**Background**

A regional survey and civil protection agency inspects dams, slopes and flood banks from the air. Its teams need an electric quadcopter that stays up long and carries cameras or laser rangefinders, which the agency already owns. They drive to the site in vans and walk the last stretch. The agency buys by tender: 200 aircraft a year, in the middle of the professional price range. Cost counts after endurance.

**Goals**

- Payload: 5 kg.
- Hover in still air: one hour without payload, 40 minutes with 5 kg, keeping a tenth of the charge.
- Hover power with a 2 kg camera: at most 1,900 W.
- Full thrust: at least 1.5 times the loaded weight, for gusts.
- Mass with batteries, without payload: 13 kg, for one person to carry.
- Arms fold, and batteries change, without tools.

**Constraints**

- Span over the turning propellers: at most 2.2 m.
- Van space when folded: 650 x 650 x 800 mm. Propellers may be taken off for this.
- Payloads hang from the agency's quick-release connector, which has four M3 threads on a 40 mm square and takes 12 V, 3 A. At least 350 mm must be free between it and level ground.
- Supply: 44.4 V, from six-cell, 22.2 V lithium packs that fit the agency's chargers.
- Level landings at 1.5 m/s with full load must do no damage.
- A light shower on the way home must not bring the aircraft down.
- The maker is a small aircraft firm. It has machining, sheet metal, printing, plastics and electronics assembly in house, and the usual suppliers of castings, extrusions, mouldings, composites, springs, coatings and standard parts.

## Design

**What the brief asks of the aircraft**

I expect about 14.9 kg with batteries and 19.9 kg loaded. Hover then takes 19.9 x 9.81 / 4 = 49 N a rotor, and the gust margin asks for 73 N. I size the structure for 85 N at each rotor. A landing at 1.5 m/s brings 0.5 x 19.9 x 1.5² = 22 J, or 5.6 J a leg.

**Staying up for an hour**

1. *Four 750 mm propellers on a 1,200 mm diagonal.* Hover power falls as diameter grows. With 650 mm propellers the loaded flight would drop from 44 to about 38 minutes, below the target. Neighbouring rotors stand 849 mm apart, which leaves 99 mm between tips. Six rotors could fly on after losing one, but they add two arms, motors and folds to an aircraft that is already heavy. A lost rotor means a crash, and this stays open until the aircraft has a parachute that opens by itself and stops the motors; the height this takes must be tested.

2. *Four packs of 22 Ah.* Two in series give 44.4 V, and two such strings hold 1,954 Wh. Two packs alone would meet the mass target at about 11 kg, but would last only about 30 minutes with 5 kg.

3. *Direct-drive outrunners, 100 rpm/V.* Loaded hover needs 1.76 N m against 2.2 N m rated. The winding gives 0.095 N m/A, so the 3 N m peak takes 32 A. Thrust follows torque: 49 x 3 / 1.76 = 83 N. Two 6901 bearings, with non-contact rubber seals against dust, carry each shaft, preloaded by a wave washer. Thrust goes from the bell through the shaft and lower bearing into a shoulder of the motor base.

**Arms that fold but fly as if solid**

4. *Fold downward.* The hinge pin lies 11.5 mm under the tube's axis, so thrust presses the joint's faces together above it. With a sideways fold, thrust would not hold the joint shut. If a collar is left loose, the pin takes about 85 N x 307 mm / 31 mm = 840 N, which bends it to about 150 MPa.

5. *Hinge 293 mm from the centre.* Folded, the motor hangs 112 mm above the floor. A hinge 190 mm out would leave only about 10 mm.

6. *A union collar, M42 x 1.5, in 7075.* It draws the two faces together, comes free after six turns and slides back, 27 mm in all. A sprung catch drops into one of its twelve ratchet notches, so vibration can't unscrew it. Disc springs press friction washers on the hinge's tongue. They should give 2.6 N m against the arm's 2.2 N m, so that a freed arm doesn't fall.

7. *Aluminium arm tubes, 35 x 0.8 mm, in 6061.* At the root's mouth the moment is 85 N x 415 mm = 35 N m. The section modulus is 718 mm³, so the stress is 49 MPa. Carbon tubes would save only about 0.15 kg over all four arms. Bonded cross pins at both ends of the inner tube hold the rotor upright.

**A body built round the batteries**

8. *One hollow 6063 extrusion, 176 x 116 mm, sawn to 310 mm.* Two 151 mm packs end to end set the length. The section includes the tray's grooves and ledges, and bands at least 7 mm thick for the arm screws. A box of plates would need all of these as separate parts. A year's need is only 62 m of bar, but the section replaces enough parts to justify a die. Windows lighten it where the arms don't load it. Those in its sides would let rain in on the packs, so 0.5 mm ABS covers are stuck over them, 14 g in all.

9. *All packs on one sliding tray.* It is 2 mm 5052 sheet with 3 mm of side play in its grooves. Two dowels stop it, ball plungers click, and two thumb screws lock it. Four plugs are pulled by hand, and the canopy stays on.

10. *Vacuum-formed ABS canopy, 1.5 mm.* At 200 a year an injection mould isn't worth its price. The skirt has 3 degrees of draft.

**Standing clear of the payload**

11. *Four fixed legs, leaning 20.7 degrees outward.* The carbon tubes are 16 and 12 mm across with 1.5 mm walls. The upper tube butts on its socket's floor, so no glue carries the landing. A hand nut releases the leg. Retracting legs would clear a camera's view, but need drives and add mass.

12. *Payload plate above its frame.* The four rubber mounts between them are squeezed, not pulled, by the payload. The connector hangs through the frame's opening.

**Power, heat and compass**

13. *Speed controllers in the pods.* Each lies on a thermal pad against the pod's cover, in the propeller's wash. In the body, their heat would stay under the canopy. Each fold passes two 14 AWG wires and a signal cable, with spare turns in the outer tube.

14. *Distribution board on the deck.* It joins the strings and makes 5 V and 12 V. At full thrust each string gives 64 A through 90 A plugs. Each controller limits its own current, but a chafed lead could burn before it, so each arm has a 50 A fuse beside its plug. It holds the 49 A at which the controller trips. A short of 500 A heats the 14 AWG wire by about 300 degrees a second; the fuse must blow within 0.1 s, so the wire warms by about 30.

15. *Compass on a mast,* 135 mm above the body's roof, away from these currents.

**Making**

- Milled: arm roots, pods, catches, mast foot.
- Turned, then milled where needed: hinge halves, collars, leg sockets and nuts, motor bases, bells. Shafts are turned and ground.
- Laser-cut sheet: deck, tray, tray bars, payload frame, plates. Deck and tray are also bent.
- Sawn and drilled: arm tubes, mast rod.
- Die-cut: foam and silicone pads, window covers. Moulded: silicone feet.
- Varnished against rain: distribution board and speed controllers, with their sockets masked.
- Bought: propellers, stators and magnets, bearings, carbon leg tubes, packs, plugs, fuses, radios, flight controller, satellite receiver, screws.

**Assembly and service**

1. Fit dowels, press nuts, window covers, power sockets, leg sockets and mast foot to the body.
2. Build each motor, screw it to its pod, and plug it into the speed controller.
3. Draw the lead through the outer tube, clamp the pod on and bond the knuckle.
4. Bond and pin the inner tube in the hinge socket, join the hinge, slide on the collar, fit the catch, then bond and pin the root. Run the arm on the bench.
5. Pass the arm's plug through the wall, and screw the arm on over two dowels.
6. Fit tray bars, payload frame and legs.
7. Fit deck, boards, radios and mast, and test without propellers.
8. Slide in the tray, then fit canopy and propellers.

Once the canopy is off, a damaged arm comes off with four screws and one plug.

**Check against the brief**

The parachute, lighter packs and hoods for the battery bay's ends aren't in the model below yet, and all three hold up its release.

- Payload 5 kg: to be tested. On paper, hover takes 80% of the motors' rated torque.
- Endurance: to be tested. 1,758 usable Wh give 67 minutes at an estimated 1,570 W empty, and 44 at 2,400 W loaded. With a parachute guessed at 0.6 kg and packs lighter by as much, 1,758 x 7.0 / 7.6 = 1,619 Wh give 62 and 40. The loaded flight needs 1,600 Wh, so parachute, hoods, window covers and fuses together may weigh at most 7.6 x (1 - 1,600 / 1,758) = 0.68 kg. Covers and fuses take 0.02 kg, which leaves 0.66 kg; weigh parachute and hoods before choosing the packs.
- 1,900 W with 2 kg: to be tested. The estimate is 1,900 W, with no margin. The mass of parachute, hoods, covers and fuses must come off the packs, or it goes over.
- Thrust: to be tested. 4 x 83 / 195 = 1.7 on paper.
- Mass 13 kg: missed, at about 14.9 kg. The packs alone are 7.6 kg. Question to the agency: may a second person carry the tray with its packs?
- Folding and battery change without tools: met. Each arm has a catch and a collar, and the tray four plugs and two thumb screws, all worked by hand.
- Span: met, 1,200 + 750 = 1,950 mm against 2,200.
- Van space: met without the parachute, about 550 x 550 x 703 mm with propellers off. The parachute has no room under the canopy, and may stand at most 800 - 618 = 182 mm above its roof. Taking them off needs a hexagon key.
- Room under the connector: met, 407 mm against 350.
- Connector: met, with four M3 screws on a 40 mm square. Its 12 V converter gives 5 A, for 3 A here and 1 A at a spare outlet.
- Supply: voltage met, 2 x 22.2 = 44.4 V. That the packs fit the agency's chargers isn't shown; ask the agency for their plugs and charging limits before choosing the packs.
- Landing: to be tested. I estimate that the legs stand 1.7 m/s.
- Shower: missed. Boards are varnished and side windows covered, but the battery bay is open at both ends. These need hoods that clear the packs' leads and come off by hand; test the packs' cooling with them. The bearings' non-contact seals may let water in: spray a running motor, and if water gets in, fit contact seals and add their drag to the hover power.
- Price range: not costed. Parts and labour at 200 a year must be priced before release.

Weak spots I accept or must test:

- A hand-tight collar presses the faces with only about 0.3 kN, so thrust unloads their lower rim and the collar takes the pull. The joint's stiffness needs a test.
- Between 50 and about 100 A an arm's fuse is slow, so a lead that is only half chafed through could still overheat before it blows. Test fuse and wire together, and a dead short on full packs.
- Fixed legs show in a turning camera's view.
- The antenna's steel screws sit close to the compass, which must be calibrated with them in place.

design.py (build123d, millimetres) builds the pieces and their assembly, and ends with product, the parts list, where each made piece names the folder of its shop programs. Part 1 of 3:

FILE: design.py
"""Long-endurance quadcopter: 1200 mm diagonal, 750 mm propellers, folding arms, 5 kg payload."""

import functools
import math

from build123d import *


UP = (Align.CENTER, Align.CENTER, Align.MIN)
DOWN = (Align.CENTER, Align.CENTER, Align.MAX)
LEAD = 0.5  # lead-in of bores and spigots
GLUE = 0.1  # play of a bonded seat, on the diameter
PIN_PLAY, PIN_PRESS = 0.03, 0.02  # reamed over and under a pin's size
CLEAR = {2.5: 2.9, 3: 3.4, 4: 4.5}
PITCH = {2.5: 0.45, 3: 0.5, 4: 0.7, 5: 0.8}

# Arms: heading, the side that the catch is on, and the propeller's heading
REACH = 600
ARM_Z = 469
ARMS = {"front right": (-45, 1, 27), "rear left": (135, 1, 32), "rear right": (45, -1, -32), "front left": (225, -1, -27)}
TUBE_D, TUBE_WALL = 35, 0.8
SLEEVE_D = 39
SOCKET_D = TUBE_D + GLUE
CLAMP_D = TUBE_D + 0.05

# Body: a hollow extrusion along y, in 6063, which comes through a die of this size with walls of 2.2
BODY_W, BODY_L = 176, 310
BODY_Z0, BODY_Z1 = 440, 556
WALL, FLOOR, ROOF = 3, 2.5, 2.3
HAUNCH, HAUNCH_Z = 5.5, 538  # the arms bend the wall, so it is thickest just over their roots, and runs out to WALL at that height
ROOT_WALL, LEG_HAUNCH, LEG_HAUNCH_Z = 4, 5, 472  # the wall behind the roots, which thickens from that height down towards the legs
WALL_X = BODY_W / 2
LEDGE_X, LEDGE_Z = 59, 444.5  # the tray slides on this ledge
GROOVE_X, GROOVE_H, LIP_X, LIP_H = 68, 3, 65, 2.2  # 3 of side play cover the extrusion's tolerance of 1.2
LIP_CUT_D, LIP_CUT_T, LIP_CUT_AT = 50, 2.5, (53, 160.5)  # the lips end 15 short of each mouth, so the tray lands on the ledges first
RAIL_Z, BAND_X, BAND_H = 446.5, 81, 8  # thick bands take the tapped holes
EAVE_X, EAVE_Z = 78, 550
WINDOW_R, WEB = 6.5, 8  # lightening windows
WINDOW_X, WINDOW_Y = 59, 148
SIDE_WINDOWS = [(0, 469.5, 108, 35), (0, 516, 108, 36), (-136, 524, 26, 44), (136, 524, 26, 44)]  # y, z, length, height; the wall stays whole over the arms
MIDDLE_COVER, END_COVER, WINDOW_COVER_T = (0, 493, 115, 89), (136, 524, 32, 50), 0.5  # stuck over the side windows, clear of the arm roots and the mast's foot
ARM_PORT = (30, 26)  # cable way behind each arm root
GROMMET_AT, GROMMET_HOLE, GROMMET_BORE, GROMMET_D, GROMMET_SPAN = 72, 20, 17, 23, 13  # oval, so that the plugs pass
ROOF_PORT, GIMBAL_PORT_X = 24.5, (GROOVE_X + BAND_X - 1) / 2  # cable ways
LEAD_HOLE, LEAD_BORE, LEAD_BUSH_L = 6.5, 5.5, 6.5  # rubber bush in the floor
DECK_SCREWS = [(x * 81.5, y) for x in (-1, 1) for y in (-140, -40, 40, 140)]

# Arm root: x square to the body's wall, the sleeve 45 degrees towards -y
ROOT_R = WALL_X * math.sqrt(2)
ROOT_END, ROOT_DEPTH, ROOT_BORE = 185, 40, 32
FLANGE_T, ROOT_FILLET = 4, 3
FLANGE = [(29, 12), (24, 29), (-34, 29), (-43, 10)]
ROOT_ROW, ROOT_HOLE_L = 24, 8.5
ROOT_SCREWS = [(y, z) for y in (20, -30) for z in (-ROOT_ROW, ROOT_ROW)]
ROOT_DOWELS, DOWEL_D, DOWEL_L = [(8, -24.5), (8, 24.5)], 3, 10
CROSS_PIN_D, CROSS_PIN_L, CROSS_PIN_IN = 3, 37.6, (20, 4.5)  # a bonded pin through each end of the inner tube sets the rotor upright and backs up the bond

# Folding joint: x along the arm from the joint's face. The collar is a union nut that draws the two faces together
JOINT_R = 300
SOCKET_L, SOCKET_SLEEVE_D, SOCKET_WEB = 43, 38, 16
SHOULDER_X, SOCKET_HEAD_D = -15, 40.2  # the collar's lip pulls on this shoulder
THREAD_D, THREAD_P, THREAD_RELIEF = 42, 1.5, 2.65  # M42 x 1.5
PIN_X, PIN_Z, PIN_D, PIN_HEAD_D, PIN_FIT = -7, -11.5, 5, 10.5, 0.04  # a slip fit in the tongue and in both ears
PIN_HEAD_L, PIN_STEP_Y, PIN_BORE_Y, PIN_TIP_Y, PIN_KEY, PIN_KEY_L = 4.2, -7, -9, -14, 4, 2.8  # the plain bore runs on past the shank, so that the pin bears on the springs alone
TONGUE_W, TONGUE_R, WASHER_T, FORK_PLAY = 6, 6, 1, 0.1
FORK_Y, FORK_X, STOP_Z = TONGUE_W / 2 + WASHER_T, PIN_X - TONGUE_R - 0.3, PIN_Z + PIN_X
# Four nested disc springs, DIN 2093 A 10, press the washers on the tongue with 1300 N: 2.6 N m of friction, against 2.2 N m of the arm's weight
DISC_D, DISC_BORE, DISC_T, DISC_CONE, DISC_SET, DISCS = 10, 5.2, 0.5, 0.25, 0.19, 4
PIN_HEAD_Y = FORK_Y + DISCS * DISC_T + DISC_CONE - DISC_SET
WAY, WAY_Z = (24, 15), 6.5  # cable way, which the arm's plug passes
KNUCKLE_L, KNUCKLE_WEB, EAR_X0 = 46, 4, 11
EAR_X1, EAR_W, EAR_TOP, EAR_FILLET, SLIT = 26, 12, 34, 4, 1.2
EAR_SCREW, SLIT_SAW, SLIT_X, SLIT_Z = (19, 27.5), 50, 23, 42  # this screw only steadies the tube; the bond carries the load
LOCATOR_X, LOCATOR_HEAD, LOCATOR_HOLE = 18, 24, 3.1  # a screw with a lock nut clocks the tube
LOCATOR_SEAT, LOCATOR_FLANK = 21, 35  # a low pad under the sleeve gives it its thread
FOLD, STOW = 90, 80  # the blades are first set at STOW to their arms, so that they clear the floor and each other; for a long trip they are unscrewed
COLLAR_D, COLLAR_BACK, COLLAR_LAND, COLLAR_MOUTH, COLLAR_THREAD_X = 48, -23, 4, 9, -1
COLLAR_PLAY, COLLAR_TRAVEL = 0.15, 27  # it leaves its thread after six turns, and slides back on the sleeve to free the fold
FLUTES, FLUTE_D, FLUTE_DEPTH = 12, 6, 1.2
NOTCH_L, NOTCH_DEPTH, NOTCH_W, NOTCH_RAMP, NOTCH_R = 7, 1.6, 4.8, 35, 0.8  # each flute ends in a ratchet notch: square against loosening, ramped for tightening

# Safety catch, on a lug at the knuckle's side
LUG_W = 8
LUG_STEPS = [(15, 28.2), (24, 27), (41, 22.5)]  # each step's end and height: rest, pivot, spring seat
CATCH_X, CATCH_Y, CATCH_PIN_D = 20, 24.5, 2.5
CATCH_W, CATCH_TOP, CATCH_NOSE, CATCH_KNEE, CATCH_TAIL, CATCH_LIFT = 16, 30.5, -21, 5, 40, 8
NOSE_Y, TOOTH_X, TOOTH_W, TOOTH_Y = 24.8, (0.5, 4, 7.2, 9), 4, 22.7  # the tooth's lead-in, flat and back
SPRING_X, SPRING_D, SPRING_WIRE, SPRING_COILS, SPRING_FREE, SPRING_SEAT = 32.5, 4.5, 0.6, 5, 11, 5
SPRING_Y0, SPRING_Y1 = 20.5, 29.2
CATCH_CHANNEL = (9.3, 36.5, LUG_W + 0.2, 1.6)  # start, end, width and corner

# Pod: about the rotor's axis, z from the arm's axis
POD_D, POD_TOP_D, POD_Z0, POD_KNEE, POD_Z1 = 68, 56, -9.5, 7, 21
POD_END, POD_STOP, POD_FILLET, POD_KNEE_R = -70, -45, 3, 4
BOARD_ROOM, POD_ROOM = 64.5, [(64, 7), (58.5, 13.5), (53.5, 18)]  # diameter and height of each step
POD_WAY_D, POD_WAY_Z = 20, 4.5
POD_EAR_L, POD_EAR_Y, POD_EAR_H, POD_SCREW_Y, POD_SLIT_L = 9, 26.5, 11, 23, 22
POD_EAR_X = POD_END + POD_EAR_L / 2
COVER_T, COVER_SPIGOT, COVER_PCD, BOSS_R, BOSS_PCD, COVER_HOLE_L = 1.5, 1, 55, 5.5, 59, 11
COVER_SPACER = 3  # the outboard screw stands proud on a spacer
PAD_T, PAD_GAP, BOARD_T, ESC_D = 1, 0.8, 1.6, 62  # the cover squeezes the soft pad to PAD_GAP
ESC_Z = POD_Z0 + COVER_SPIGOT + PAD_GAP
LEAD_R, BASE_SLOT = 22.5, (14, 7)  # the phase leads' way, and the windows in the motor's base
PHASE_SLOT, PHASE_BORE, PHASE_GAP = (13, 6.5), (10.2, 3.7), 3.5  # the plug goes through the pilot hole, and its leads through the gap into a slit bush

# Motor: z from its mounting face
MOTOR_PCD, PILOT_D, PILOT_H = 35, 28, 1.5
BASE_D, BASE_T, BASE_HUB_D, STATOR_Z, STATOR_SEAT_D, BASE_H = 58, 2.5, 42, 6.5, 30, 23
BEARING_BORE, BEARING_D, BEARING_W, BEARING_RING = 12, 24, 6, 15.8  # bearing 6901, ISO 15, with clearance C3 and a non-contact rubber seal on each side
SHOULDER_D, RACE_D, BEARING_SEAT_D = 20, 15.4, BEARING_D + 0.02  # seats H7: the lower ring is bonded, the upper one floats
WAVE_D, WAVE_BORE, WAVE_T, WAVE_ROOM, WAVE_SET = 23.7, 20.3, 0.4, 1.2, 0.4  # a wave washer under the upper ring preloads both bearings
JOURNAL_D, BELL_SEAT_D = BEARING_BORE + 0.005, BEARING_BORE + 0.04  # ground: k5 in the bearings, and tight in the reamed bell
STATOR_D, STATOR_H, YOKE_D, SLOTS, POLES, END_TURNS = 69.2, 14, 42, 36, 42, 2.8
BELL_D, RING_BORE, RING_Z0, RING_Z1, MAGNET_T, MAGNET_OVER = 76, 73.6, 3, 23, 1.7, 0.5
BELL_RIM, BELL_CROWN, BELL_HUB_D, BELL_TOP, BELL_SPIGOT, BELL_RECESS = 26, 27.5, 30, 34, 1.8, 70.5
BELL_ROOF, VENTS, VENT_W = 24.6, 12, 8  # slots along the rim's seam fling out the air, which comes in from below through the windings
SHAFT_HEAD_D, SHAFT_HEAD_Z, SHAFT_HOLLOW, RETAINER_T, RETAINER_HOLE = 15, 31.5, 7, 2, 4.2

# Propeller: radius, leading edge y and z, trailing edge y and z, thickness
PROP_BORE, PROP_PCD, PROP_HOLE, HUB_D, HUB_T, CAP_T = 10, 23, 3.2, 31, 4.4, 2.5
BLADE = [(0, 19, 2.2, -19, 2.2, 3.8), (14, 19, 2.2, -19, 2.2, 3.8), (27, 18, 2.2, -17, 2.2, 3.8), (39, 20, 2.5, -17, 1.3, 4),
         (52, 21, 4.5, -22, -1.5, 4.2), (65, 21, 6.5, -31, -8.5, 4.3), (81, 21, 8, -42, -15.5, 4.3), (100, 20, 9, -51, -18.5, 4.2),
         (124, 20, 9.5, -55, -17, 4), (152, 20, 9, -56, -13, 3.6), (185, 19, 8.5, -55, -7.5, 3.2), (222, 17, 8, -52, -3, 2.8),
         (260, 14, 7.5, -46, 0, 2.5), (295, 10, 7, -39, 2, 2.2), (324, 6, 6.5, -32, 3, 2), (346, 3, 6.2, -26, 3.6, 1.8),
         (361, 0, 5.8, -21, 3.9, 1.7), (370, -3, 5.5, -17, 4.2, 1.5), (375, -6, 5.2, -12, 4.6, 1.3)]
BLADE_EDGE, CAMBER = 1, 0.025

# Legs: lengths down the leg from the body's underside
LEG_X, LEG_Y, LEG_LEAN = 84.5, 121, 20.7
LEG_HEAD, LEG_BARREL_D, LEG_NECK, LEG_MOUTH, LEG_FLOOR = 6, 21, 39, 49, 12
LEG_THREAD_D, LEG_THREAD_P, LEG_RELIEF = 20, 1, 2.65  # M20 x 1
LEG_SCREWS, LEG_BOSS_R, LEG_SEAT, LEG_SEAT_D = [(-12, -7.5), (-12, 7.5)], 5.5, 6, 8
RING_D, RING_TOP, RING_L = 18.4, LEG_MOUTH + 0.5, 4  # the tube butts on the socket's floor; the ring stands clear of the mouth and only keeps the leg in
CORD, CORD_GAP = 1.5, 1.2  # the nut seats on the barrel; a squeezed O-ring keeps it from shaking loose
NUT_D, NUT_TOP, NUT_LIP, NUT_END, NUT_FLUTE = 24.5, LEG_NECK, RING_TOP + RING_L + CORD_GAP, 57, 0.6
THIGH_D, SHIN_D, LEG_WALL = 16, 12, 1.5  # carbon tubes: each leg bears 870 N and stores 7.5 J, a landing at 1.7 m/s with full load
FERRULE_TOP, FERRULE_STEP, FERRULE_END, FERRULE_D, FERRULE_TIP_D = 174, 213, 252, 18.5, 14.5
THIGH_TOP, THIGH_END, SHIN_TOP = LEG_FLOOR, FERRULE_STEP - 5, FERRULE_STEP - 2
FOOT_D, FOOT_L = 19, 31
FOOT_BORE, FOOT_DEPTH, PLUG_HEAD = 11.2, 22, 3  # stretched over the tube, whose plug keeps it from cutting through
LEG_L = (BODY_Z0 - FOOT_D / 2) / math.cos(math.radians(LEG_LEAN)) + FOOT_D / 2
SHIN_END = round(LEG_L - FOOT_L + FOOT_DEPTH) - PLUG_HEAD

# Canopy: one quarter of its shoulder line, and how far each facet runs in towards the top
CANOPY_Z, SKIRT_H, CANOPY_H, CANOPY_T, CANOPY_R, DRAFT = 555, 26, 63, 1.5, 3.5, 3
SHOULDER = [(93, 87), (110, 104), (110, 141), (74, 211)]
FACET_RUN = [14, 22, 22.5, 21.5, 25]
CANOPY_SCREW_X, CANOPY_SCREW_Z = 46, 569.5

DECK_T, DECK_GAP, TAB_W, TAB_OVER = 1.2, 3.5, 14, 6
DECK_TOP = BODY_Z1 + DECK_T
CLINCH_HOLE, STANDOFF_H, STACK_H = 4.2, 8, 20
PDB_W, PDB_L, PDB_T, PDB_CORNER = 108, 156, 2, 4
STACK = [(x * 30, y * 52) for x in (-1, 1) for y in (-1, 1)]
PDB_Z = BODY_Z1 + STANDOFF_H
PLATE_Z = PDB_Z + PDB_T + STACK_H
PLATE_T, MOUNT, MOUNT_T = 1.5, 14, 5
CONTROLLER = (46, 78, 16)
MOUNTS = [(x * 15, y * 30) for x in (-1, 1) for y in (-1, 1)]
RADIO, RADIO_Y, RECEIVER, RECEIVER_Y, UNIT_EAR = (72, 48, 18), 128, (48, 30, 12), -128, 5
UNIT_SCREWS = [(x * (size[0] / 2 + UNIT_EAR), y) for size, y in ((RADIO, RADIO_Y), (RECEIVER, RECEIVER_Y)) for x in (-1, 1)]

# Battery bay
PACK, PACK_X, PACK_Y, PACK_R = (58.5, 151, 102), 34.25, 77.5, 9
TRAY_W, TRAY_T, TONGUE_Y, LOCK_Y = 133, 2, 186, 176
TRAY_END, TRAY_CORNER, TRAY_BEVEL, TRAY_NECK = 150.5, 7.5, 1.2, 33  # the corners are cut at 45 degrees and bevelled, to find the grooves
FOAM_T, SPACER_T = 1.5, 10
PACK_TAB_X, PACK_TAB_W, PACK_TAB_H, PACK_TAB_Y = 46, 18, 12, PACK_Y + PACK[1] / 2 + FOAM_T  # a bent-up, padded tab stops each pack lengthwise
STOP_X, STOP_D, STOP_L = 64.5, 4, 6  # two dowels, level with its top, stop and centre the tray at home
STOP_Y = TRAY_W / 2 + TRAY_END - TRAY_CORNER + STOP_D / math.sqrt(2) - STOP_X
PLUNGER_X, PLUNGER_Y, PLUNGER_L, BALL_D, BALL_RISE, DETENT_W = 62.5, 133, 12, 3, 0.9, 2.8  # two balls click into it there
PACK_Z = LEDGE_Z + TRAY_T + FOAM_T
STRAP_W, STRAP_T, STRAP_SLOTS = 20, 1.2, (48, 30)
STRAP_L, STRAP_LAP, BUCKLE = 650, 120, (2, 24, 8)  # the loop takes 471; the rest turns back through the buckle and laps
PAD_L, PAD_ROWS = 30, (-128, -28, 28, 128)
PLUG, PLUG_X, PLUG_Z, PLUG_FACE, PLUG_SCREWS = (11, 16, 27), 75, 480, 152, [(143, 476), (143, 484)]
PLUG_FOOT, PLUG_THREAD = WALL_X - ROOT_WALL - PLUG_X, 4.8  # the socket's foot on the wall, and the depth of its inserts
BAR_T, BAR_Y0, BUSH_D, BUSH_SHANK = 3, 139, 11, 7

# Payload frame
POST_X, POST_Y, POST_H = 73, 147, 20
FRAME_W, FRAME_L, FRAME_T = 160, 306, 2
FRAME_Z = BODY_Z0 - BAR_T - POST_H - FRAME_T
DAMPERS, DAMPER_D, DAMPER_H = [(x * 42, y * 118) for x in (-1, 1) for y in (-1, 1)], 12, 12
DAMPER_THREAD = 4.5
GIMBAL_T, GIMBAL_SQUARE, CONNECTOR_D, CONNECTOR_H = 3, 40, 66, 22
GIMBAL_Z = FRAME_Z + FRAME_T + DAMPER_H

# Antenna mast
MAST_X, MAST_D, MAST_Z, MAST_SCREW_Y = -101, 4, 552, 12
MAST_FOOT_H, MAST_FOOT_T, MAST_BOSS_D = 14, 3, 13
MAST_SOCKET_D, MAST_SOCKET_L = 8, 38
MAST_STUD_D, MAST_STUD_L, MAST_GRIP = 6, 13.5, 18
MAST_FLAT_Z, MAST_FLAT_L, MAST_FLAT_X = -9, 5, 2.2  # a set screw on this flat, two cross pins and the antenna's screws set the compass's heading
MAST_PIN_D, MAST_PIN_L, MAST_PIN_Z, HEAD_PIN_Z = 1.5, 8, 24, -7.3
HEAD_D, HEAD_Z, HEAD_T, HEAD_HUB, HEAD_SCREW_X = 22, 691, 6, 9, 7
PUCK_D, PUCK_H, ANTENNA_CABLE_Y = 61, 12, -24

# Silicone wires, and the pads and plugs that they end on
PACK_WIRE, ARM_WIRE, SIGNAL_WIRE, PHASE_WIRE = 5, 3.5, 2.5, 3  # 10 AWG, 14 AWG, twisted pair, 16 AWG
# Keyed plugs on the boards: length, width, the socket's height, the plug's height over it, the poles' pitch, and their holes in the board
FEED_PLUG, ARM_PLUG, PHASE_PLUG = (21, 10, 11, 14, 11, 4.4), (18, 8, 10, 14, 10, 3), (22, 8, 8, 10, 7, 0)
FEED_AT, ARM_PLUG_AT, PHASE_AT = (18, 65), (48, 38), (3, -22)  # on the distribution board's +x, +y quarter, and on the speed controller
FUSE, FUSE_AT = (12, 7, 5), (35, 38)  # each arm's fuse, beside its plug
PLUG_WALL, PLUG_DEPTH, PLUG_KEY = 1, 6.5, 2.5
CLAMP_T, CLAMP_GRIP, CLAMP_IN = 3, 0.3, (5, 75)  # the cable clamps, slit to each hole, and how far in they sit in the inner and the outer tube
COIL_R, COIL_PITCH = 10, 70  # each turn of the wires in the outer tube stores 24 mm, and the fold takes 31
CLAMP_HOLES = {"red": (4, 4.7, ARM_WIRE), "black": (-4, 4.7, ARM_WIRE), "white": (0, 10.5, SIGNAL_WIRE)}  # across, up and diameter
SHEATH_D = 9
PDB_PLUGS = {"power 1": (-46, -8), "power 2": (-46, 8), "throttle": (46, -8), "gimbal": (46, 8), "radio": (0, 50), "spare": (0, -50)}
ESC_PADS = {"red": (-25, 5.5), "black": (-25, -5.5), "white": (-20.5, 0)}
VOLTS, ARM_AMPS = 44.4, 23  # two 6S packs in series; one motor's rated current


def half_section(points, axis="Z"):
    """A turned outline of (along, diameter) points, ready to revolve about that axis."""
    with BuildSketch(Plane.XZ) as sketch:
        Polygon(*[(d / 2, a) if axis == "Z" else (a, d / 2) for a, d in points], align=None)
    return sketch.sketch


def mirrored(quarter):
    """A whole outline from its quarter in +x, +y."""
    half = [*quarter, *[(-x, y) for x, y in reversed(quarter) if x]]
    return [*half, *[(x, -y) for x, y in reversed(half) if y]]


def inset(corners, by):
    """An anticlockwise outline with each edge moved inward; by[k] belongs to the edge that ends at corner k."""
    by = by if isinstance(by, list) else [by] * len(corners)
    lines = []
    for (x0, y0), (x1, y1), step in zip([corners[-1], *corners], corners, by):
        length = math.hypot(x1 - x0, y1 - y0)
        nx, ny = (y1 - y0) / length, (x0 - x1) / length
        lines.append((nx, ny, nx * x0 + ny * y0 - step))
    return [((c * e - b * f) / (a * e - b * d), (a * f - c * d) / (a * e - b * d)) for (a, b, c), (d, e, f) in zip(lines, [*lines[1:], lines[0]])]


def anticlockwise(corners):
    area = sum(x0 * y1 - x1 * y0 for (x0, y0), (x1, y1) in zip(corners, [*corners[1:], corners[0]]))
    return list(corners) if area > 0 else list(corners)[::-1]


def rounded(corners, radius):
    with BuildSketch() as sketch:
        Polygon(*anticlockwise(corners), align=None)
        fillet(sketch.vertices(), radius)
    return sketch.sketch


def lattice(cells, web, radius):
    """One window in each cell, so that webs are left between them."""
    return Sketch([rounded(inset(anticlockwise(cell), web / 2), radius).face() for cell in cells])


def quartered(cells):
    return [[(sx * x, sy * y) for x, y in cell] for cell in cells for sx in (-1, 1) for sy in (-1, 1)]


def ring_of(diameter, count, start=0):
    return [(diameter / 2 * math.cos(a), diameter / 2 * math.sin(a)) for a in (math.radians(start + 360 * k / count) for k in range(count))]


def facing(origin, way):
    """A place whose z points that way."""
    return Plane(origin, z_dir=way).location


def tube(diameter, wall, length):
    with BuildPart() as part:
        Cylinder(diameter / 2, length, align=UP)
        Hole(diameter / 2 - wall)
    return part.part


CORNERS = [(1, -1), (-1, 1), (1, 1), (-1, -1)]  # in the order of ARMS
MOTOR_SCREWS, PROP_SCREWS, COVER_SCREWS = ring_of(MOTOR_PCD, 4, 45), ring_of(PROP_PCD, 4, 45), ring_of(COVER_PCD, 3)
GIMBAL_SCREWS = [(x * GIMBAL_SQUARE / 2, y * GIMBAL_SQUARE / 2) for x, y in CORNERS]
POSTS = [(x * POST_X, y * POST_Y) for x, y in CORNERS]
GROMMETS = [(x * GROMMET_AT, y * GROMMET_AT) for x, y in CORNERS]
LEG_FEET = [Pos(x * LEG_X, y * LEG_Y, BODY_Z0) * Rot(0, 0, math.degrees(math.atan2(y, x))) for x, y in CORNERS]
LEG_HOLES = [tuple((foot * Pos(*at)).position)[:2] for foot in LEG_FEET for at in LEG_SCREWS]
WALL_HOLES = [(side * (WALL_X - y), ARM_Z + z) for side in (-1, 1) for y, z in ROOT_SCREWS]
WALL_DOWELS = [(side * (WALL_X - y), ARM_Z + z) for side in (-1, 1) for y, z in ROOT_DOWELS]
TRAY_STOPS, PLUNGERS = [(x * STOP_X, STOP_Y) for x in (-1, 1)], [(x * PLUNGER_X, PLUNGER_Y) for x in (-1, 1)]
LIP_CUTS = [(x * LIP_CUT_AT[0], y * LIP_CUT_AT[1]) for x, y in CORNERS]
FEED_SEATS = [(x * FEED_AT[0], y * FEED_AT[1], 90 * x) for x, y in CORNERS]  # x, y and the way to the plus pole
ARM_SEATS = [(x * ARM_PLUG_AT[0], y * ARM_PLUG_AT[1], -90 * y) for x, y in CORNERS]
PLUG_HOLES = [(side * y, z) for side in (-1, 1) for y, z in PLUG_SCREWS]
MAST_HOLES = [(side * MAST_SCREW_Y, MAST_Z - MAST_FOOT_H / 2 - 1) for side in (-1, 1)]
BAYS = [-WINDOW_Y, -WINDOW_Y / 2, 0, WINDOW_Y / 2, WINDOW_Y]
BODY_CELLS = [cell for k, (a, b) in enumerate(zip(BAYS, BAYS[1:])) for s in [WINDOW_X * (-1) ** k] for cell in ([(-s, a), (s, a), (s, b)], [(-s, a), (s, b), (-s, b)])]


# ---- Body ----

def body_section():
    """Outside and inside of the extrusion, as x and z."""
    inner, lip, low, high = WALL_X - WALL, LEDGE_Z + GROOVE_H, ARM_Z - ROOT_ROW + BAND_H / 2, ARM_Z + ROOT_ROW
    outside = [(WALL_X - 1, BODY_Z0), (WALL_X, BODY_Z0 + 1), (WALL_X, BODY_Z1 - 1), (WALL_X - 1, BODY_Z1)]
    inside = [(LEDGE_X - 2, BODY_Z0 + FLOOR), (LEDGE_X, LEDGE_Z), (GROOVE_X, LEDGE_Z), (GROOVE_X, lip), (LIP_X, lip), (LIP_X, lip + LIP_H),
              (GROOVE_X + LIP_H, lip + LIP_H), (GROOVE_X + LIP_H, RAIL_Z), (BAND_X - 3, RAIL_Z), (BAND_X - 2, low), (WALL_X - LEG_HAUNCH, low + 2), (WALL_X - ROOT_WALL, LEG_HAUNCH_Z),
              (WALL_X - ROOT_WALL, high - BAND_H / 2 - 2), (BAND_X, high - BAND_H / 2), (BAND_X, high + BAND_H / 2), (WALL_X - HAUNCH, high + BAND_H / 2 + 2),
              (inner, HAUNCH_Z), (inner, EAVE_Z), (EAVE_X, EAVE_Z), (EAVE_X - 3, BODY_Z1 - ROOF)]
    return [[*half, *[(-x, z) for x, z in reversed(half)]] for half in (outside, inside)]


def make_body():
    outside, inside = body_section()
    with BuildPart() as body:
        with BuildSketch(Plane.XZ):
            Polygon(*outside, align=None)
            Polygon(*inside, align=None, mode=Mode.SUBTRACT)
        extrude(amount=BODY_L / 2, both=True)
        extrude(Pos(0, 0, BODY_Z0) * lattice(BODY_CELLS, WEB, WINDOW_R), BODY_Z1 - BODY_Z0, mode=Mode.SUBTRACT)
        with BuildSketch(Plane.YZ.offset(-WALL_X), Plane.YZ.offset(WALL_X - ROOT_HOLE_L)):
            for y, z, length, height in SIDE_WINDOWS:
                with Locations((y, z)):
                    RectangleRounded(length, height, WINDOW_R)
            with Locations((-WALL_X, ARM_Z), (WALL_X, ARM_Z)):
                SlotOverall(*ARM_PORT)
            with Locations(*WALL_HOLES):
                Circle(2)
            with Locations(*WALL_DOWELS):
                Circle((DOWEL_D - PIN_PRESS) / 2)
            with Locations(*PLUG_HOLES):
                Circle(CLEAR[3] / 2)
        extrude(amount=ROOT_HOLE_L, mode=Mode.SUBTRACT)
        with Locations(*[facing((-WALL_X, y, z), (-1, 0, 0)) for y, z in MAST_HOLES]):
            Cylinder(CLINCH_HOLE / 2, WALL + 1, align=DOWN, mode=Mode.SUBTRACT)
        with BuildSketch(Plane.XY.offset(BODY_Z1)):
            with Locations(*GROMMETS):
                SlotCenterToCenter(GROMMET_SPAN, ROOF_PORT, rotation=90)
            with Locations(*DECK_SCREWS):
                Circle(1.5)
        extrude(amount=EAVE_Z - BODY_Z1 - 1, mode=Mode.SUBTRACT)
        with Locations(*[(x, y, LEDGE_Z + GROOVE_H) for x, y in LIP_CUTS]):
            Cylinder(LIP_CUT_D / 2, LIP_CUT_T, align=UP, mode=Mode.SUBTRACT)
        with BuildSketch(Plane.XY.offset(BODY_Z0)):
            with Locations(*TRAY_STOPS):
                Circle((STOP_D - PIN_PRESS) / 2)
            with Locations(*PLUNGERS):
                Circle(2.5)
        extrude(amount=LEDGE_Z - BODY_Z0, mode=Mode.SUBTRACT)
        with Locations((0, 0, BODY_Z0)):
            with Locations(*LEG_HOLES):
                Cylinder(2, 12, align=UP, mode=Mode.SUBTRACT)
            with Locations(*POSTS):
                Cylinder(1.5, 12, align=UP, mode=Mode.SUBTRACT)
            with Locations((GIMBAL_PORT_X, 0)):
                Cylinder(LEAD_HOLE / 2, 12, align=UP, mode=Mode.SUBTRACT)
    return body.part


def canopy_ring(z, wall=0.0):
    """The canopy's outline at a height above its rim, on the outside or a wall's thickness in."""
    runs = [*FACET_RUN, *FACET_RUN[-2:0:-1]] * 2
    if z <= SKIRT_H:
        return inset(mirrored(SHOULDER), (z - SKIRT_H) * math.tan(math.radians(DRAFT)) + wall)
    return inset(mirrored(SHOULDER), [run * (z - SKIRT_H) / (CANOPY_H - SKIRT_H) for run in runs])


@functools.cache
def canopy_skin(low=-10):
    """The faceted outer shape, with its skirt carried on below the rim."""
    rings = [[(x, y, z) for x, y in canopy_ring(z)] for z in (low, SKIRT_H, CANOPY_H)]
    facets = [[a[k - 1], a[k], b[k], b[k - 1]] for a, b in zip(rings, rings[1:]) for k in range(len(a))]
    with BuildPart() as skin:
        add(Solid(Shell([Face(Wire.make_polygon(corners)) for corners in (*facets, rings[0][::-1], rings[-1])])))
        fillet([edge for edge in skin.edges() if edge.center().Z > low + 1], CANOPY_R)
    return skin.part


def canopy_screws():
    """The four screws' places on the skirt, z outward."""
    lean = math.radians(DRAFT)
    y = SHOULDER[-1][1] + (CANOPY_Z + SKIRT_H - CANOPY_SCREW_Z) * math.tan(lean)
    return [facing((sx * CANOPY_SCREW_X, sy * y, CANOPY_SCREW_Z), (0, sy * math.cos(lean), math.sin(lean))) for sx, sy in CORNERS]


def make_canopy():
    with BuildPart() as canopy:
        add(canopy_skin())
        offset(amount=-CANOPY_T, openings=canopy.faces().sort_by(Axis.Z)[0])
        split(bisect_by=Plane.XY)
        with Locations(*[Pos(0, 0, -CANOPY_Z) * place for place in canopy_screws()]):
            Cylinder(CLEAR[3] / 2, 4 * CANOPY_T, mode=Mode.SUBTRACT)
    return canopy.part


def deck_tab():
    """A canopy tab seen from +x: where its bend starts, its angle, and the flat lengths up to its nut and its end."""
    lean, outer = math.radians(DRAFT), 2 * DECK_T
    nut = (canopy_screws()[2] * Pos(0, 0, -CANOPY_T)).position
    rise = (nut.Z - BODY_Z1 - outer - outer * math.sin(lean)) / math.cos(lean)
    return nut.Y + rise * math.sin(lean) - outer * math.cos(lean), 90 + DRAFT, rise, rise + TAB_OVER


def deck_flat():
    """The deck without its tabs."""
    edge = canopy_ring(0, CANOPY_T + DECK_GAP)
    end = deck_tab()[0] - 1
    edge = [(x, math.copysign(min(abs(y), end), y)) for x, y in edge]
    cells = [[(0, 60), (58, 60), (58, 102), (0, 102)], [(34, 0), (78, 0), (78, 46), (34, 46)], [(52, 102), (66, 90), (100, 112), (96, 132), (52, 132)]]
    with BuildSketch() as flat:
        add(rounded(edge, 4))
        add(lattice([*quartered(cells), [(-30, -46), (30, -46), (30, 46), (-30, 46)]], 7, 4), mode=Mode.SUBTRACT)
        with Locations(*GROMMETS):
            SlotCenterToCenter(GROMMET_SPAN, GROMMET_HOLE, rotation=90, mode=Mode.SUBTRACT)
        with Locations(*DECK_SCREWS):
            Circle(CLEAR[3] / 2, mode=Mode.SUBTRACT)
        with Locations(*STACK, *UNIT_SCREWS):
            Circle(CLINCH_HOLE / 2, mode=Mode.SUBTRACT)
        with Locations((-WALL_X, ANTENNA_CABLE_Y)):
            SlotOverall(14, 7, mode=Mode.SUBTRACT)  # the antenna's cable
    return flat.sketch


def make_deck():
    start, angle, _, length = deck_tab()
    with BuildPart() as tab:
        with BuildSketch(Plane.YZ):
            with BuildLine():
                foot = Line((start - 2, BODY_Z1 + DECK_T / 2), (start, BODY_Z1 + DECK_T / 2))
                bend = JernArc(foot @ 1, foot % 1, 1.5 * DECK_T, angle)
                Line(bend @ 1, bend @ 1 + (bend % 1) * length)
            trace(line_width=DECK_T)
        extrude(amount=TAB_W / 2, both=True)
    with BuildPart() as deck:
        extrude(Pos(0, 0, BODY_Z1) * deck_flat(), DECK_T)
        with Locations(*[Pos(x * CANOPY_SCREW_X, 0) * Rot(0, 0, 90 - 90 * y) for x, y in CORNERS]):
            add(tab.part)
        with Locations(*canopy_screws()):
            Cylinder(CLINCH_HOLE / 2, 8, mode=Mode.SUBTRACT)
    return deck.part


def make_controller_plate():
    x, y = STACK[-1]
    with BuildPart() as plate:
        with BuildSketch():
            add(rounded(mirrored([(25, 36), (x + 8, y - 2), (x + 1, y + 8), (12, 41)]), 4))
            RectangleRounded(30, 36, 5, mode=Mode.SUBTRACT)
            with Locations(*STACK):
                Circle(CLEAR[3] / 2, mode=Mode.SUBTRACT)
        extrude(amount=PLATE_T)
    return plate.part


def make_distribution_board():
    with BuildPart() as board:
        with BuildSketch():
            RectangleRounded(PDB_W, PDB_L, PDB_CORNER)
            with Locations(*STACK):
                Circle(1.6, mode=Mode.SUBTRACT)
            for seats, (*_, pitch, hole) in ((FEED_SEATS, FEED_PLUG), (ARM_SEATS, ARM_PLUG)):
                with Locations(*[(x, y + side * pitch / 2) for x, y, _ in seats for side in (-1, 1)]):
                    Circle(hole / 2, mode=Mode.SUBTRACT)
        extrude(amount=PDB_T)
    return board.part


def make_pad(width, length, thickness):
    with BuildPart() as pad:
        with BuildSketch():
            RectangleRounded(width, length, 3)
        extrude(amount=thickness)
    return pad.part


def make_foam_mount():
    return make_pad(MOUNT, MOUNT, MOUNT_T)


def make_pack_pad():
    return make_pad(2 * (PACK_X + PACK[0] / 2 - 3), PAD_L, FOAM_T)


def make_tab_pad():
    return make_pad(PACK_TAB_W, PACK_TAB_H - 2 * TRAY_T, FOAM_T)


def make_pack_spacer():
    return make_pad(PACK[2] - 14, PACK[1] - 26, SPACER_T)


def make_middle_window_cover():
    """Closes both middle windows of one side."""
    return make_pad(MIDDLE_COVER[3], MIDDLE_COVER[2], WINDOW_COVER_T)


def make_end_window_cover():
    return make_pad(END_COVER[3], END_COVER[2], WINDOW_COVER_T)


def tray_flat():
    """The tray without its tabs."""
    half, end = TRAY_W / 2, BODY_L / 2
    with BuildSketch() as flat:
        add(rounded(mirrored([(half, TRAY_END - TRAY_CORNER), (half - TRAY_CORNER, TRAY_END), (TRAY_NECK, TRAY_END), (8, TONGUE_Y)]), 3))
        cells = [[(3, end - 8), (TRAY_NECK - 2, end - 8), (3, TONGUE_Y - 11)], [(0, 43), (half - 4, 43), (half - 4, 65), (0, 65)], [(0, 90), (half - 4, 90), (half - 4, 113), (0, 113)]]
        add(lattice([*quartered(cells), *[[(0, -13), (s * (half - 12), -13), (s * (half - 12), 13), (0, 13)] for s in (-1, 1)]], 6, 2), mode=Mode.SUBTRACT)
        with Locations(*[(sx * x, sy * PACK_Y) for x in STRAP_SLOTS for sx, sy in CORNERS]):
            SlotOverall(STRAP_W + 4, 3, rotation=90, mode=Mode.SUBTRACT)
        with Locations(*[(sx * half, sy * PLUNGER_Y) for sx, sy in CORNERS]):
            SlotCenterToCenter(2 * (half - PLUNGER_X + 1), DETENT_W, mode=Mode.SUBTRACT)
        with Locations((0, -LOCK_Y), (0, LOCK_Y)):
            Circle(CLEAR[4] / 2, mode=Mode.SUBTRACT)
    return flat.sketch


def tray_corners():
    """The middle of each slanted corner on the tray's top, with x pointing out of it."""
    return [Pos(x * (TRAY_W - TRAY_CORNER) / 2, y * (TRAY_END - TRAY_CORNER / 2), TRAY_T) * Rot(0, 0, math.degrees(math.atan2(y, x))) for x, y in CORNERS]


def make_tray():
    with BuildPart() as tab:
        with BuildSketch(Plane.YZ):
            with BuildLine():
                foot = Line((TRAY_END - 1, TRAY_T / 2), (PACK_TAB_Y - TRAY_T, TRAY_T / 2))
                bend = JernArc(foot @ 1, foot % 1, 1.5 * TRAY_T, 90)
                Line(bend @ 1, bend @ 1 + (bend % 1) * (PACK_TAB_H - 2 * TRAY_T))
            trace(line_width=TRAY_T)
        extrude(amount=PACK_TAB_W / 2, both=True)
    with BuildPart() as tray:
        extrude(tray_flat(), TRAY_T)
        with BuildSketch(*[Plane(corner * Rot(90, 0, 0)) for corner in tray_corners()]):
            Polygon((-TRAY_BEVEL, 0), (0, -TRAY_BEVEL), (0, 0), align=None)
        extrude(amount=TRAY_CORNER, both=True, mode=Mode.SUBTRACT)
        with Locations(*[Pos(x * PACK_TAB_X, 0) * Rot(0, 0, 90 - 90 * y) for x, y in CORNERS]):
            add(tab.part)
    return tray.part


def make_tray_bar():
    half, end = FRAME_W / 2, BODY_L / 2
    with BuildPart() as bar:
        with BuildSketch():
            add(rounded([(half, BAR_Y0), (half, end), (44, end), (8, TONGUE_Y - 2), (-8, TONGUE_Y - 2), (-44, end), (-half, end), (-half, BAR_Y0)], 3))
            add(lattice([[(s * 2, BAR_Y0 + 6), (s * 46, BAR_Y0 + 6), (s * 2, LOCK_Y - 2)] for s in (-1, 1)], 6, 2), mode=Mode.SUBTRACT)
            with Locations((-POST_X, POST_Y), (POST_X, POST_Y)):
                Circle(CLEAR[3] / 2, mode=Mode.SUBTRACT)
            with Locations((0, LOCK_Y)):
                Circle(BUSH_SHANK / 2, mode=Mode.SUBTRACT)
        extrude(amount=BAR_T)
    return bar.part


def make_tray_bush():
    top, shank = LEDGE_Z - BODY_Z0, BUSH_SHANK + 0.04
    with BuildPart() as bush:
        revolve(half_section([(-7, 4), (-7, shank - 1), (-6.5, shank), (0, shank), (0, BUSH_D), (top - 1, BUSH_D), (top, BUSH_D - 2), (top, 4)]), Axis.Z)
    return bush.part


def make_payload_frame():
    half, end, waist = FRAME_W / 2, FRAME_L / 2, FRAME_W / 2 - 6
    (x, y), rim, mid = DAMPERS[-1], end - 3, 84
    cells = [[(4, rim), (waist - 6, rim), (x, y + 7)], [(x + 7, y), (waist - 3, rim - 12), (waist - 3, mid + 4)], [(4, mid), (waist - 6, mid), (x, y - 7)],
             [(4, mid), (waist - 3, mid), (waist - 3, 4)]]
    diamonds = [[(0, s * rim), (x - 7, s * y), (0, s * mid), (7 - x, s * y)] for s in (-1, 1)]
    with BuildPart() as frame:
        with BuildSketch():
            add(rounded(mirrored([(waist, POST_Y - 13), (half, POST_Y - 7), (half, end)]), 4))
            add(lattice([*quartered(cells), *diamonds], 6, 2), mode=Mode.SUBTRACT)
            add(lattice([[(0, mid - 4), (waist - 8, 0), (0, 4 - mid), (8 - waist, 0)]], 4, 6), mode=Mode.SUBTRACT)
            with Locations(*POSTS, *DAMPERS):
                Circle(CLEAR[3] / 2, mode=Mode.SUBTRACT)
        extrude(amount=FRAME_T)
    return frame.part


def make_gimbal_plate():
    x, y = DAMPERS[-1]
    with BuildPart() as plate:
        with BuildSketch():
            add(rounded(mirrored([(35, 40), (x + 8, y + 7), (x - 6, y + 9), (6, 44)]), 5))
            Circle(11, mode=Mode.SUBTRACT)
            with Locations(*DAMPERS, *GIMBAL_SCREWS):
                Circle(CLEAR[3] / 2, mode=Mode.SUBTRACT)
        extrude(amount=GIMBAL_T)
    return plate.part


# ---- Arms ----

def make_arm_root():
    length = ROOT_END - ROOT_R
    mouth = Rot(0, 0, -45) * facing((length, 0, 0), (1, 0, 0))
    with BuildPart() as root:
        with Locations(mouth):
            Cylinder(SLEEVE_D / 2, length + SLEEVE_D, align=DOWN)
        split(bisect_by=Plane.YZ.offset(1))
        extrude(Plane.YZ * rounded([*FLANGE, *[(y, -z) for y, z in reversed(FLANGE)]], 4), FLANGE_T)
        fillet(root.edges().filter_by(GeomType.ELLIPSE), ROOT_FILLET)
        with Locations(mouth):
            CounterSinkHole(SOCKET_D / 2, SOCKET_D / 2 + LEAD, ROOT_DEPTH, 90)
            Hole(ROOT_BORE / 2, length + SLEEVE_D)
        with Locations(*[facing((FLANGE_T, y, z), (1, 0, 0)) for y, z in ROOT_SCREWS]):
            Cylinder(CLEAR[4] / 2, FLANGE_T, align=DOWN, mode=Mode.SUBTRACT)
        with Locations(*[facing((FLANGE_T, y, z), (1, 0, 0)) for y, z in ROOT_DOWELS]):
            Cylinder((DOWEL_D + PIN_PLAY) / 2, FLANGE_T, align=DOWN, mode=Mode.SUBTRACT)
        with Locations(Rot(0, 0, -45) * facing((CROSS_PINS[0] - ROOT_R, 0, 0), (0, 1, 0))):
            Cylinder((CROSS_PIN_D + PIN_PLAY) / 2, SLEEVE_D + 1, mode=Mode.SUBTRACT)
    return root.part


INNER_TUBE = (ROOT_END - ROOT_DEPTH, JOINT_R - SOCKET_WEB)
CROSS_PINS = (INNER_TUBE[0] + CROSS_PIN_IN[0], INNER_TUBE[1] - CROSS_PIN_IN[1])
OUTER_TUBE = (JOINT_R + KNUCKLE_WEB, REACH + POD_STOP)
TUBE_HOLES = (LOCATOR_X - KNUCKLE_WEB, REACH + POD_EAR_X - OUTER_TUBE[0])
CLAMPS = (INNER_TUBE[0] + CLAMP_IN[0], OUTER_TUBE[1] - CLAMP_IN[1] - CLAMP_T)


def make_inner_tube():
    with BuildPart() as part:
        add(tube(TUBE_D, TUBE_WALL, INNER_TUBE[1] - INNER_TUBE[0]))
        with Locations(*[facing((0, 0, r - INNER_TUBE[0]), (0, 1, 0)) for r in CROSS_PINS]):
            Cylinder((CROSS_PIN_D + PIN_PLAY) / 2, TUBE_D + 1, mode=Mode.SUBTRACT)
    return part.part


def make_cross_pin():
    with BuildPart() as pin:
        Cylinder(CROSS_PIN_D / 2, CROSS_PIN_L, align=UP)
    return pin.part


def make_outer_tube():
    with BuildPart() as part:
        add(tube(TUBE_D, TUBE_WALL, OUTER_TUBE[1] - OUTER_TUBE[0]))
        with Locations(*[facing((TUBE_D / 2, 0, z), (1, 0, 0)) for z in TUBE_HOLES]):
            Cylinder(LOCATOR_HOLE / 2, 4, mode=Mode.SUBTRACT)
    return part.part


def make_cable_clamp():
    """A rubber disc, tight in the tube, that grips the three wires; its x points down."""
    with BuildPart() as clamp:
        with BuildSketch():
            Circle(TUBE_D / 2 - TUBE_WALL + 0.4)
            for across, up, wire in CLAMP_HOLES.values():
                with Locations((-up, across)):
                    Circle((wire - CLAMP_GRIP) / 2, mode=Mode.SUBTRACT)
        extrude(amount=CLAMP_T)
    return clamp.part


def hinge_socket_turned():
    """The fixed half as it leaves the lathe: outside, then bore."""
    return ([(-SOCKET_L, SOCKET_SLEEVE_D - 1.2), (0.6 - SOCKET_L, SOCKET_SLEEVE_D), (SHOULDER_X, SOCKET_SLEEVE_D), (SHOULDER_X, SOCKET_HEAD_D), (-LEAD, SOCKET_HEAD_D), (0, SOCKET_HEAD_D - 2 * LEAD)],
            [(-SOCKET_WEB, 0), (-SOCKET_WEB, SOCKET_D), (LEAD - SOCKET_L, SOCKET_D), (-SOCKET_L, SOCKET_D + 2 * LEAD)])


def socket_heel():
    """What is cut from the socket's underside, as x and z: the knuckle's face swings round the heel and stops on the flat."""
    with BuildSketch() as heel:
        Polygon((0, 0), (0, STOP_Z), (SHOULDER_X - 5, STOP_Z), (SHOULDER_X - 5, STOP_Z - 10), (10, STOP_Z - 10), (10, 0), align=None)
        fillet(heel.vertices().sort_by_distance((0, STOP_Z))[0], 0.5 - PIN_X)
        fillet(heel.vertices().sort_by_distance((SHOULDER_X - 5, STOP_Z))[0], 4.2)
    return heel.sketch


def make_hinge_socket():
    outside, bore = hinge_socket_turned()
    with BuildPart() as socket:
        revolve(half_section([*outside, (0, 0), *bore], "X"), Axis.X)
        with BuildSketch(Plane.YZ):
            with Locations((0, WAY_Z)):
                SlotOverall(*WAY)
        extrude(amount=-SOCKET_WEB, mode=Mode.SUBTRACT)
        chamfer(socket.faces().sort_by(Axis.X)[-1].inner_wires()[0].edges(), 2 * LEAD)
        with Locations((0, -FORK_Y, WAY_Z)):
            Box(-FORK_X, 2 * FORK_Y + FORK_PLAY, SOCKET_HEAD_D, align=(Align.MAX, Align.MIN, Align.MAX), mode=Mode.SUBTRACT)
        extrude(Plane.XZ * socket_heel(), SOCKET_HEAD_D / 2, both=True, mode=Mode.SUBTRACT)
        with Locations(facing((PIN_X, 0, PIN_Z), (0, 1, 0))):
            Cylinder(PIN_HEAD_D / 2, SOCKET_HEAD_D / 2, align=UP, mode=Mode.SUBTRACT)
            Cylinder(PIN_D / 2, -PIN_BORE_Y, align=DOWN, mode=Mode.SUBTRACT)
            Cylinder(2, SOCKET_HEAD_D / 2, align=DOWN, mode=Mode.SUBTRACT)
        with Locations(facing((CROSS_PINS[1] - JOINT_R, 0, 0), (0, 1, 0))):
            Cylinder((CROSS_PIN_D + PIN_PLAY) / 2, SOCKET_HEAD_D, mode=Mode.SUBTRACT)
    return socket.part


def make_hinge_pin():
    """z is the joint's y. It is screwed in, with threadlocker, until the level arm stays up by itself."""
    head, shank, top = PIN_HEAD_D - PIN_FIT, PIN_D - PIN_FIT, PIN_HEAD_Y + PIN_HEAD_L
    with BuildPart() as pin:
        revolve(half_section([(PIN_TIP_Y, 0), (PIN_TIP_Y, 3), (PIN_TIP_Y + LEAD, 4), (PIN_STEP_Y, 4), (PIN_STEP_Y + 0.48, shank), (PIN_HEAD_Y, shank), (PIN_HEAD_Y, head - 0.6), (PIN_HEAD_Y + 0.3, head),
                              (top - 0.3, head), (top, head - 0.6), (top, 0)]), Axis.Z)
        with BuildSketch(Plane.XY.offset(top)):
            RegularPolygon(PIN_KEY / 2, 6, major_radius=False)
        extrude(amount=-PIN_KEY_L, mode=Mode.SUBTRACT)
    return pin.part


def make_friction_washer():
    """Its square end lies at the fork's floor, so that it can't turn."""
    with BuildPart() as washer:
        with BuildSketch():
            Circle(TONGUE_R)
            Rectangle(PIN_X - FORK_X - FORK_PLAY, 2 * TONGUE_R, align=(Align.MAX, Align.CENTER))
            Circle(PIN_D / 2 + 0.1, mode=Mode.SUBTRACT)
        extrude(amount=WASHER_T)
    return washer.part


def knuckle_turned():
    """The moving half without its tongue, ears and lug: outside, then bore."""
    relief = EAR_X0 - THREAD_RELIEF
    return ([(0, THREAD_D - 2), (1, THREAD_D), (relief, THREAD_D), (relief, SLEEVE_D), (KNUCKLE_L - 0.7, SLEEVE_D), (KNUCKLE_L, SLEEVE_D - 1.4)],
            [(KNUCKLE_L, SOCKET_D + 2 * LEAD), (KNUCKLE_L - LEAD, SOCKET_D), (KNUCKLE_WEB, SOCKET_D), (KNUCKLE_WEB, 0)])


def boss_on_sleeve(width, height, turn, corner=0):
    """The sleeve's section with a boss blended onto it, which stands up along z when turn is 0."""
    with BuildSketch() as section:
        Circle(SLEEVE_D / 2)
        Rectangle(width, height, align=(Align.CENTER, Align.MIN))
        fillet([v for v in section.vertices() if abs(abs(v.X) - width / 2) < 0.01 and v.Y < height - 0.01], EAR_FILLET)
        if corner:
            fillet(section.vertices().group_by(Axis.Y)[-1], corner)
    return Rot(0, 0, turn) * section.sketch


def locator_pad():
    """The section of the pad under a sleeve; its flanks run out tangent."""
    flank, radius = math.radians(LOCATOR_FLANK), SLEEVE_D / 2
    half = [(radius * math.sin(flank), -radius * math.cos(flank)), ((radius - LOCATOR_SEAT * math.cos(flank)) / math.sin(flank), -LOCATOR_SEAT)]
    with BuildSketch() as section:
        Polygon(*[(-y, z) for y, z in half], *half[::-1], align=None)
    return section.sketch

@functools.cache
def make_knuckle():
    outside, bore = knuckle_turned()
    with BuildPart() as knuckle:
        revolve(half_section([(0, 0), *outside, (KNUCKLE_L, 0)], "X"), Axis.X)
        extrude(Plane.YZ.offset(EAR_X0) * boss_on_sleeve(EAR_W, EAR_TOP, 0, 4), EAR_X1 - EAR_X0)
        extrude(Plane.YZ.offset(EAR_X0) * locator_pad(), EAR_X1 - EAR_X0)
        for end, height in LUG_STEPS:
            extrude(Plane.YZ.offset(EAR_X0) * boss_on_sleeve(LUG_W, height, -90), end - EAR_X0)
        revolve(half_section([*bore, (KNUCKLE_L, 0)], "X"), Axis.X, mode=Mode.SUBTRACT)
        with BuildSketch(Plane.YZ):
            with Locations((0, WAY_Z)):
                SlotOverall(*WAY)
        extrude(amount=KNUCKLE_WEB, mode=Mode.SUBTRACT)
        chamfer(knuckle.faces().sort_by(Axis.X)[0].inner_wires()[0].edges(), 2 * LEAD)
        with BuildSketch(Plane.XZ):
            with Locations((PIN_X, PIN_Z)):
                Circle(TONGUE_R)
                Rectangle(-PIN_X, 2 * TONGUE_R, align=(Align.MIN, Align.CENTER))
                Circle(PIN_D / 2, mode=Mode.SUBTRACT)
        extrude(amount=TONGUE_W / 2, both=True)
        with BuildSketch(Plane.XZ):
            with Locations((SLIT_X, SLIT_Z)):
                Circle(SLIT_SAW / 2)
                Rectangle(KNUCKLE_L, SLIT_SAW, align=(Align.MIN, Align.CENTER))
        extrude(amount=SLIT / 2, both=True, mode=Mode.SUBTRACT)
        with Locations(facing((EAR_SCREW[0], 0, EAR_SCREW[1]), (0, -1, 0))):
            Cylinder(1.5, EAR_W, align=UP, mode=Mode.SUBTRACT)
            Cylinder(CLEAR[3] / 2, EAR_W, align=DOWN, mode=Mode.SUBTRACT)
        with Locations(facing((LOCATOR_X, 0, -LOCATOR_SEAT), (0, 0, -1))):
            Cylinder(1.5, 5, align=DOWN, mode=Mode.SUBTRACT)
        with Locations((CATCH_X, CATCH_Y, 0)):
            Cylinder((CATCH_PIN_D - PIN_PRESS) / 2, 2 * LUG_W, mode=Mode.SUBTRACT)
        with Locations(facing((SPRING_X, SPRING_Y0, 0), (0, 1, 0))):
            Cylinder(SPRING_SEAT / 2, 4, align=UP, mode=Mode.SUBTRACT)
    return knuckle.part


def make_mirrored_knuckle():
    with BuildPart() as knuckle:
        add(mirror(make_knuckle(), Plane.XZ, mode=Mode.PRIVATE))
    return knuckle.part


def collar_turned():
    """The collar before fluting: outside, then bore."""
    back, land, mouth, lip, recess = COLLAR_BACK, COLLAR_BACK + COLLAR_LAND, COLLAR_MOUTH, SOCKET_SLEEVE_D + COLLAR_PLAY, THREAD_D + 0.3
    return ([(back, COLLAR_D - 4), (back + LEAD, COLLAR_D - 3), (land, COLLAR_D - 3), (land + 1.5, COLLAR_D), (mouth - LEAD, COLLAR_D), (mouth, COLLAR_D - 1)],
            [(mouth, THREAD_D), (COLLAR_THREAD_X, THREAD_D), (COLLAR_THREAD_X, recess), (SHOULDER_X, recess), (SHOULDER_X, lip), (back + LEAD, lip), (back, lip + 2 * LEAD)])


def collar_notch():
    """One ratchet notch, on +y, as y and z."""
    floor, out = COLLAR_D / 2 - NOTCH_DEPTH, COLLAR_D / 2 + 2
    ramp = (out - floor) / math.tan(math.radians(NOTCH_RAMP))
    return rounded([(floor, NOTCH_W / 2), (out, NOTCH_W / 2), (out, -TOOTH_W / 2 - ramp), (floor, -TOOTH_W / 2)], NOTCH_R)


def make_collar():
    outside, bore = collar_turned()
    with BuildPart() as collar:
        revolve(half_section([*outside, *bore], "X"), Axis.X)
        with BuildSketch(Plane.YZ.offset(COLLAR_MOUTH)):
            with PolarLocations(COLLAR_D / 2 - FLUTE_DEPTH + FLUTE_D / 2, FLUTES):
                Circle(FLUTE_D / 2)
        extrude(amount=COLLAR_BACK - COLLAR_MOUTH, mode=Mode.SUBTRACT)
        with BuildSketch(Plane.YZ.offset(COLLAR_MOUTH)):
            with PolarLocations(0, FLUTES):
                add(collar_notch())
        extrude(amount=-NOTCH_L, mode=Mode.SUBTRACT)
    return collar.part


def catch_heel():
    """Height of the tail's heel, which meets the spring seat when the tooth is lifted clear."""
    turn = math.radians(CATCH_LIFT)
    return CATCH_Y + (LUG_STEPS[2][1] - CATCH_Y + (CATCH_TAIL - CATCH_X) * math.sin(turn)) / math.cos(turn)


def make_catch():
    under, cheek = LUG_STEPS[0][1], CATCH_Y - 2.2
    with BuildPart() as catch:
        with BuildSketch() as side:
            Polygon((CATCH_NOSE, NOSE_Y), *zip(TOOTH_X, (NOSE_Y, TOOTH_Y, TOOTH_Y, NOSE_Y)), (EAR_X0 + 1, NOSE_Y), (CATCH_X - 5, NOSE_Y - 1),
                    (CATCH_X - 2, cheek), (CATCH_X + 2, cheek), (CATCH_X + 7, catch_heel()), (CATCH_TAIL, catch_heel()), (CATCH_TAIL, CATCH_TOP - 1), (CATCH_TAIL - 1, CATCH_TOP),
                    (CATCH_KNEE, CATCH_TOP), (CATCH_NOSE + 1, NOSE_Y + 2.2), (CATCH_NOSE, NOSE_Y + 1.2), align=None)
            with Locations((CATCH_X, CATCH_Y)):
                Circle(CATCH_PIN_D / 2 + 0.05, mode=Mode.SUBTRACT)
        extrude(amount=CATCH_W / 2, both=True)
        with Locations(*[(TOOTH_X[0], NOSE_Y, side * (TOOTH_W + CATCH_W) / 2) for side in (-1, 1)]):
            Box(TOOTH_X[-1] - TOOTH_X[0], 4, CATCH_W, align=(Align.MIN, Align.MAX, Align.CENTER), mode=Mode.SUBTRACT)
        with BuildSketch(Plane.XZ.offset(-under)):
            start, end, width, corner = CATCH_CHANNEL
            with Locations((start, 0)):
                RectangleRounded(end - start, width, corner, align=(Align.MIN, Align.CENTER))
        extrude(amount=8, mode=Mode.SUBTRACT)
        with Locations(facing((SPRING_X, SPRING_Y1, 0), (0, -1, 0))):
            Cylinder(SPRING_SEAT / 2, 2, align=UP, mode=Mode.SUBTRACT)
    return catch.part


def make_catch_spring():
    return tube(SPRING_D, SPRING_WIRE, SPRING_Y1 - SPRING_Y0)


def pod_room(diameter):
    """The hollow's outline, with the three bosses that the cover is screwed to."""
    with BuildSketch() as room:
        Circle(diameter / 2)
        with PolarLocations(BOSS_PCD / 2, 3):
            Circle(BOSS_R, mode=Mode.SUBTRACT)
        fillet([v for v in room.vertices() if abs(math.hypot(v.X, v.Y) - diameter / 2) < 0.01], 3.2)
    return room.sketch


def pod_ears():
    """The sleeve's section at the clamp."""
    with BuildSketch() as section:
        Circle(SLEEVE_D / 2)
        RectangleRounded(2 * POD_EAR_Y, POD_EAR_H, 1.2)
        fillet([v for v in section.vertices() if abs(math.hypot(v.X, v.Y) - SLEEVE_D / 2) < 0.01 and abs(v.Y) > 1], POD_FILLET)
        add(locator_pad())
    return section.sketch
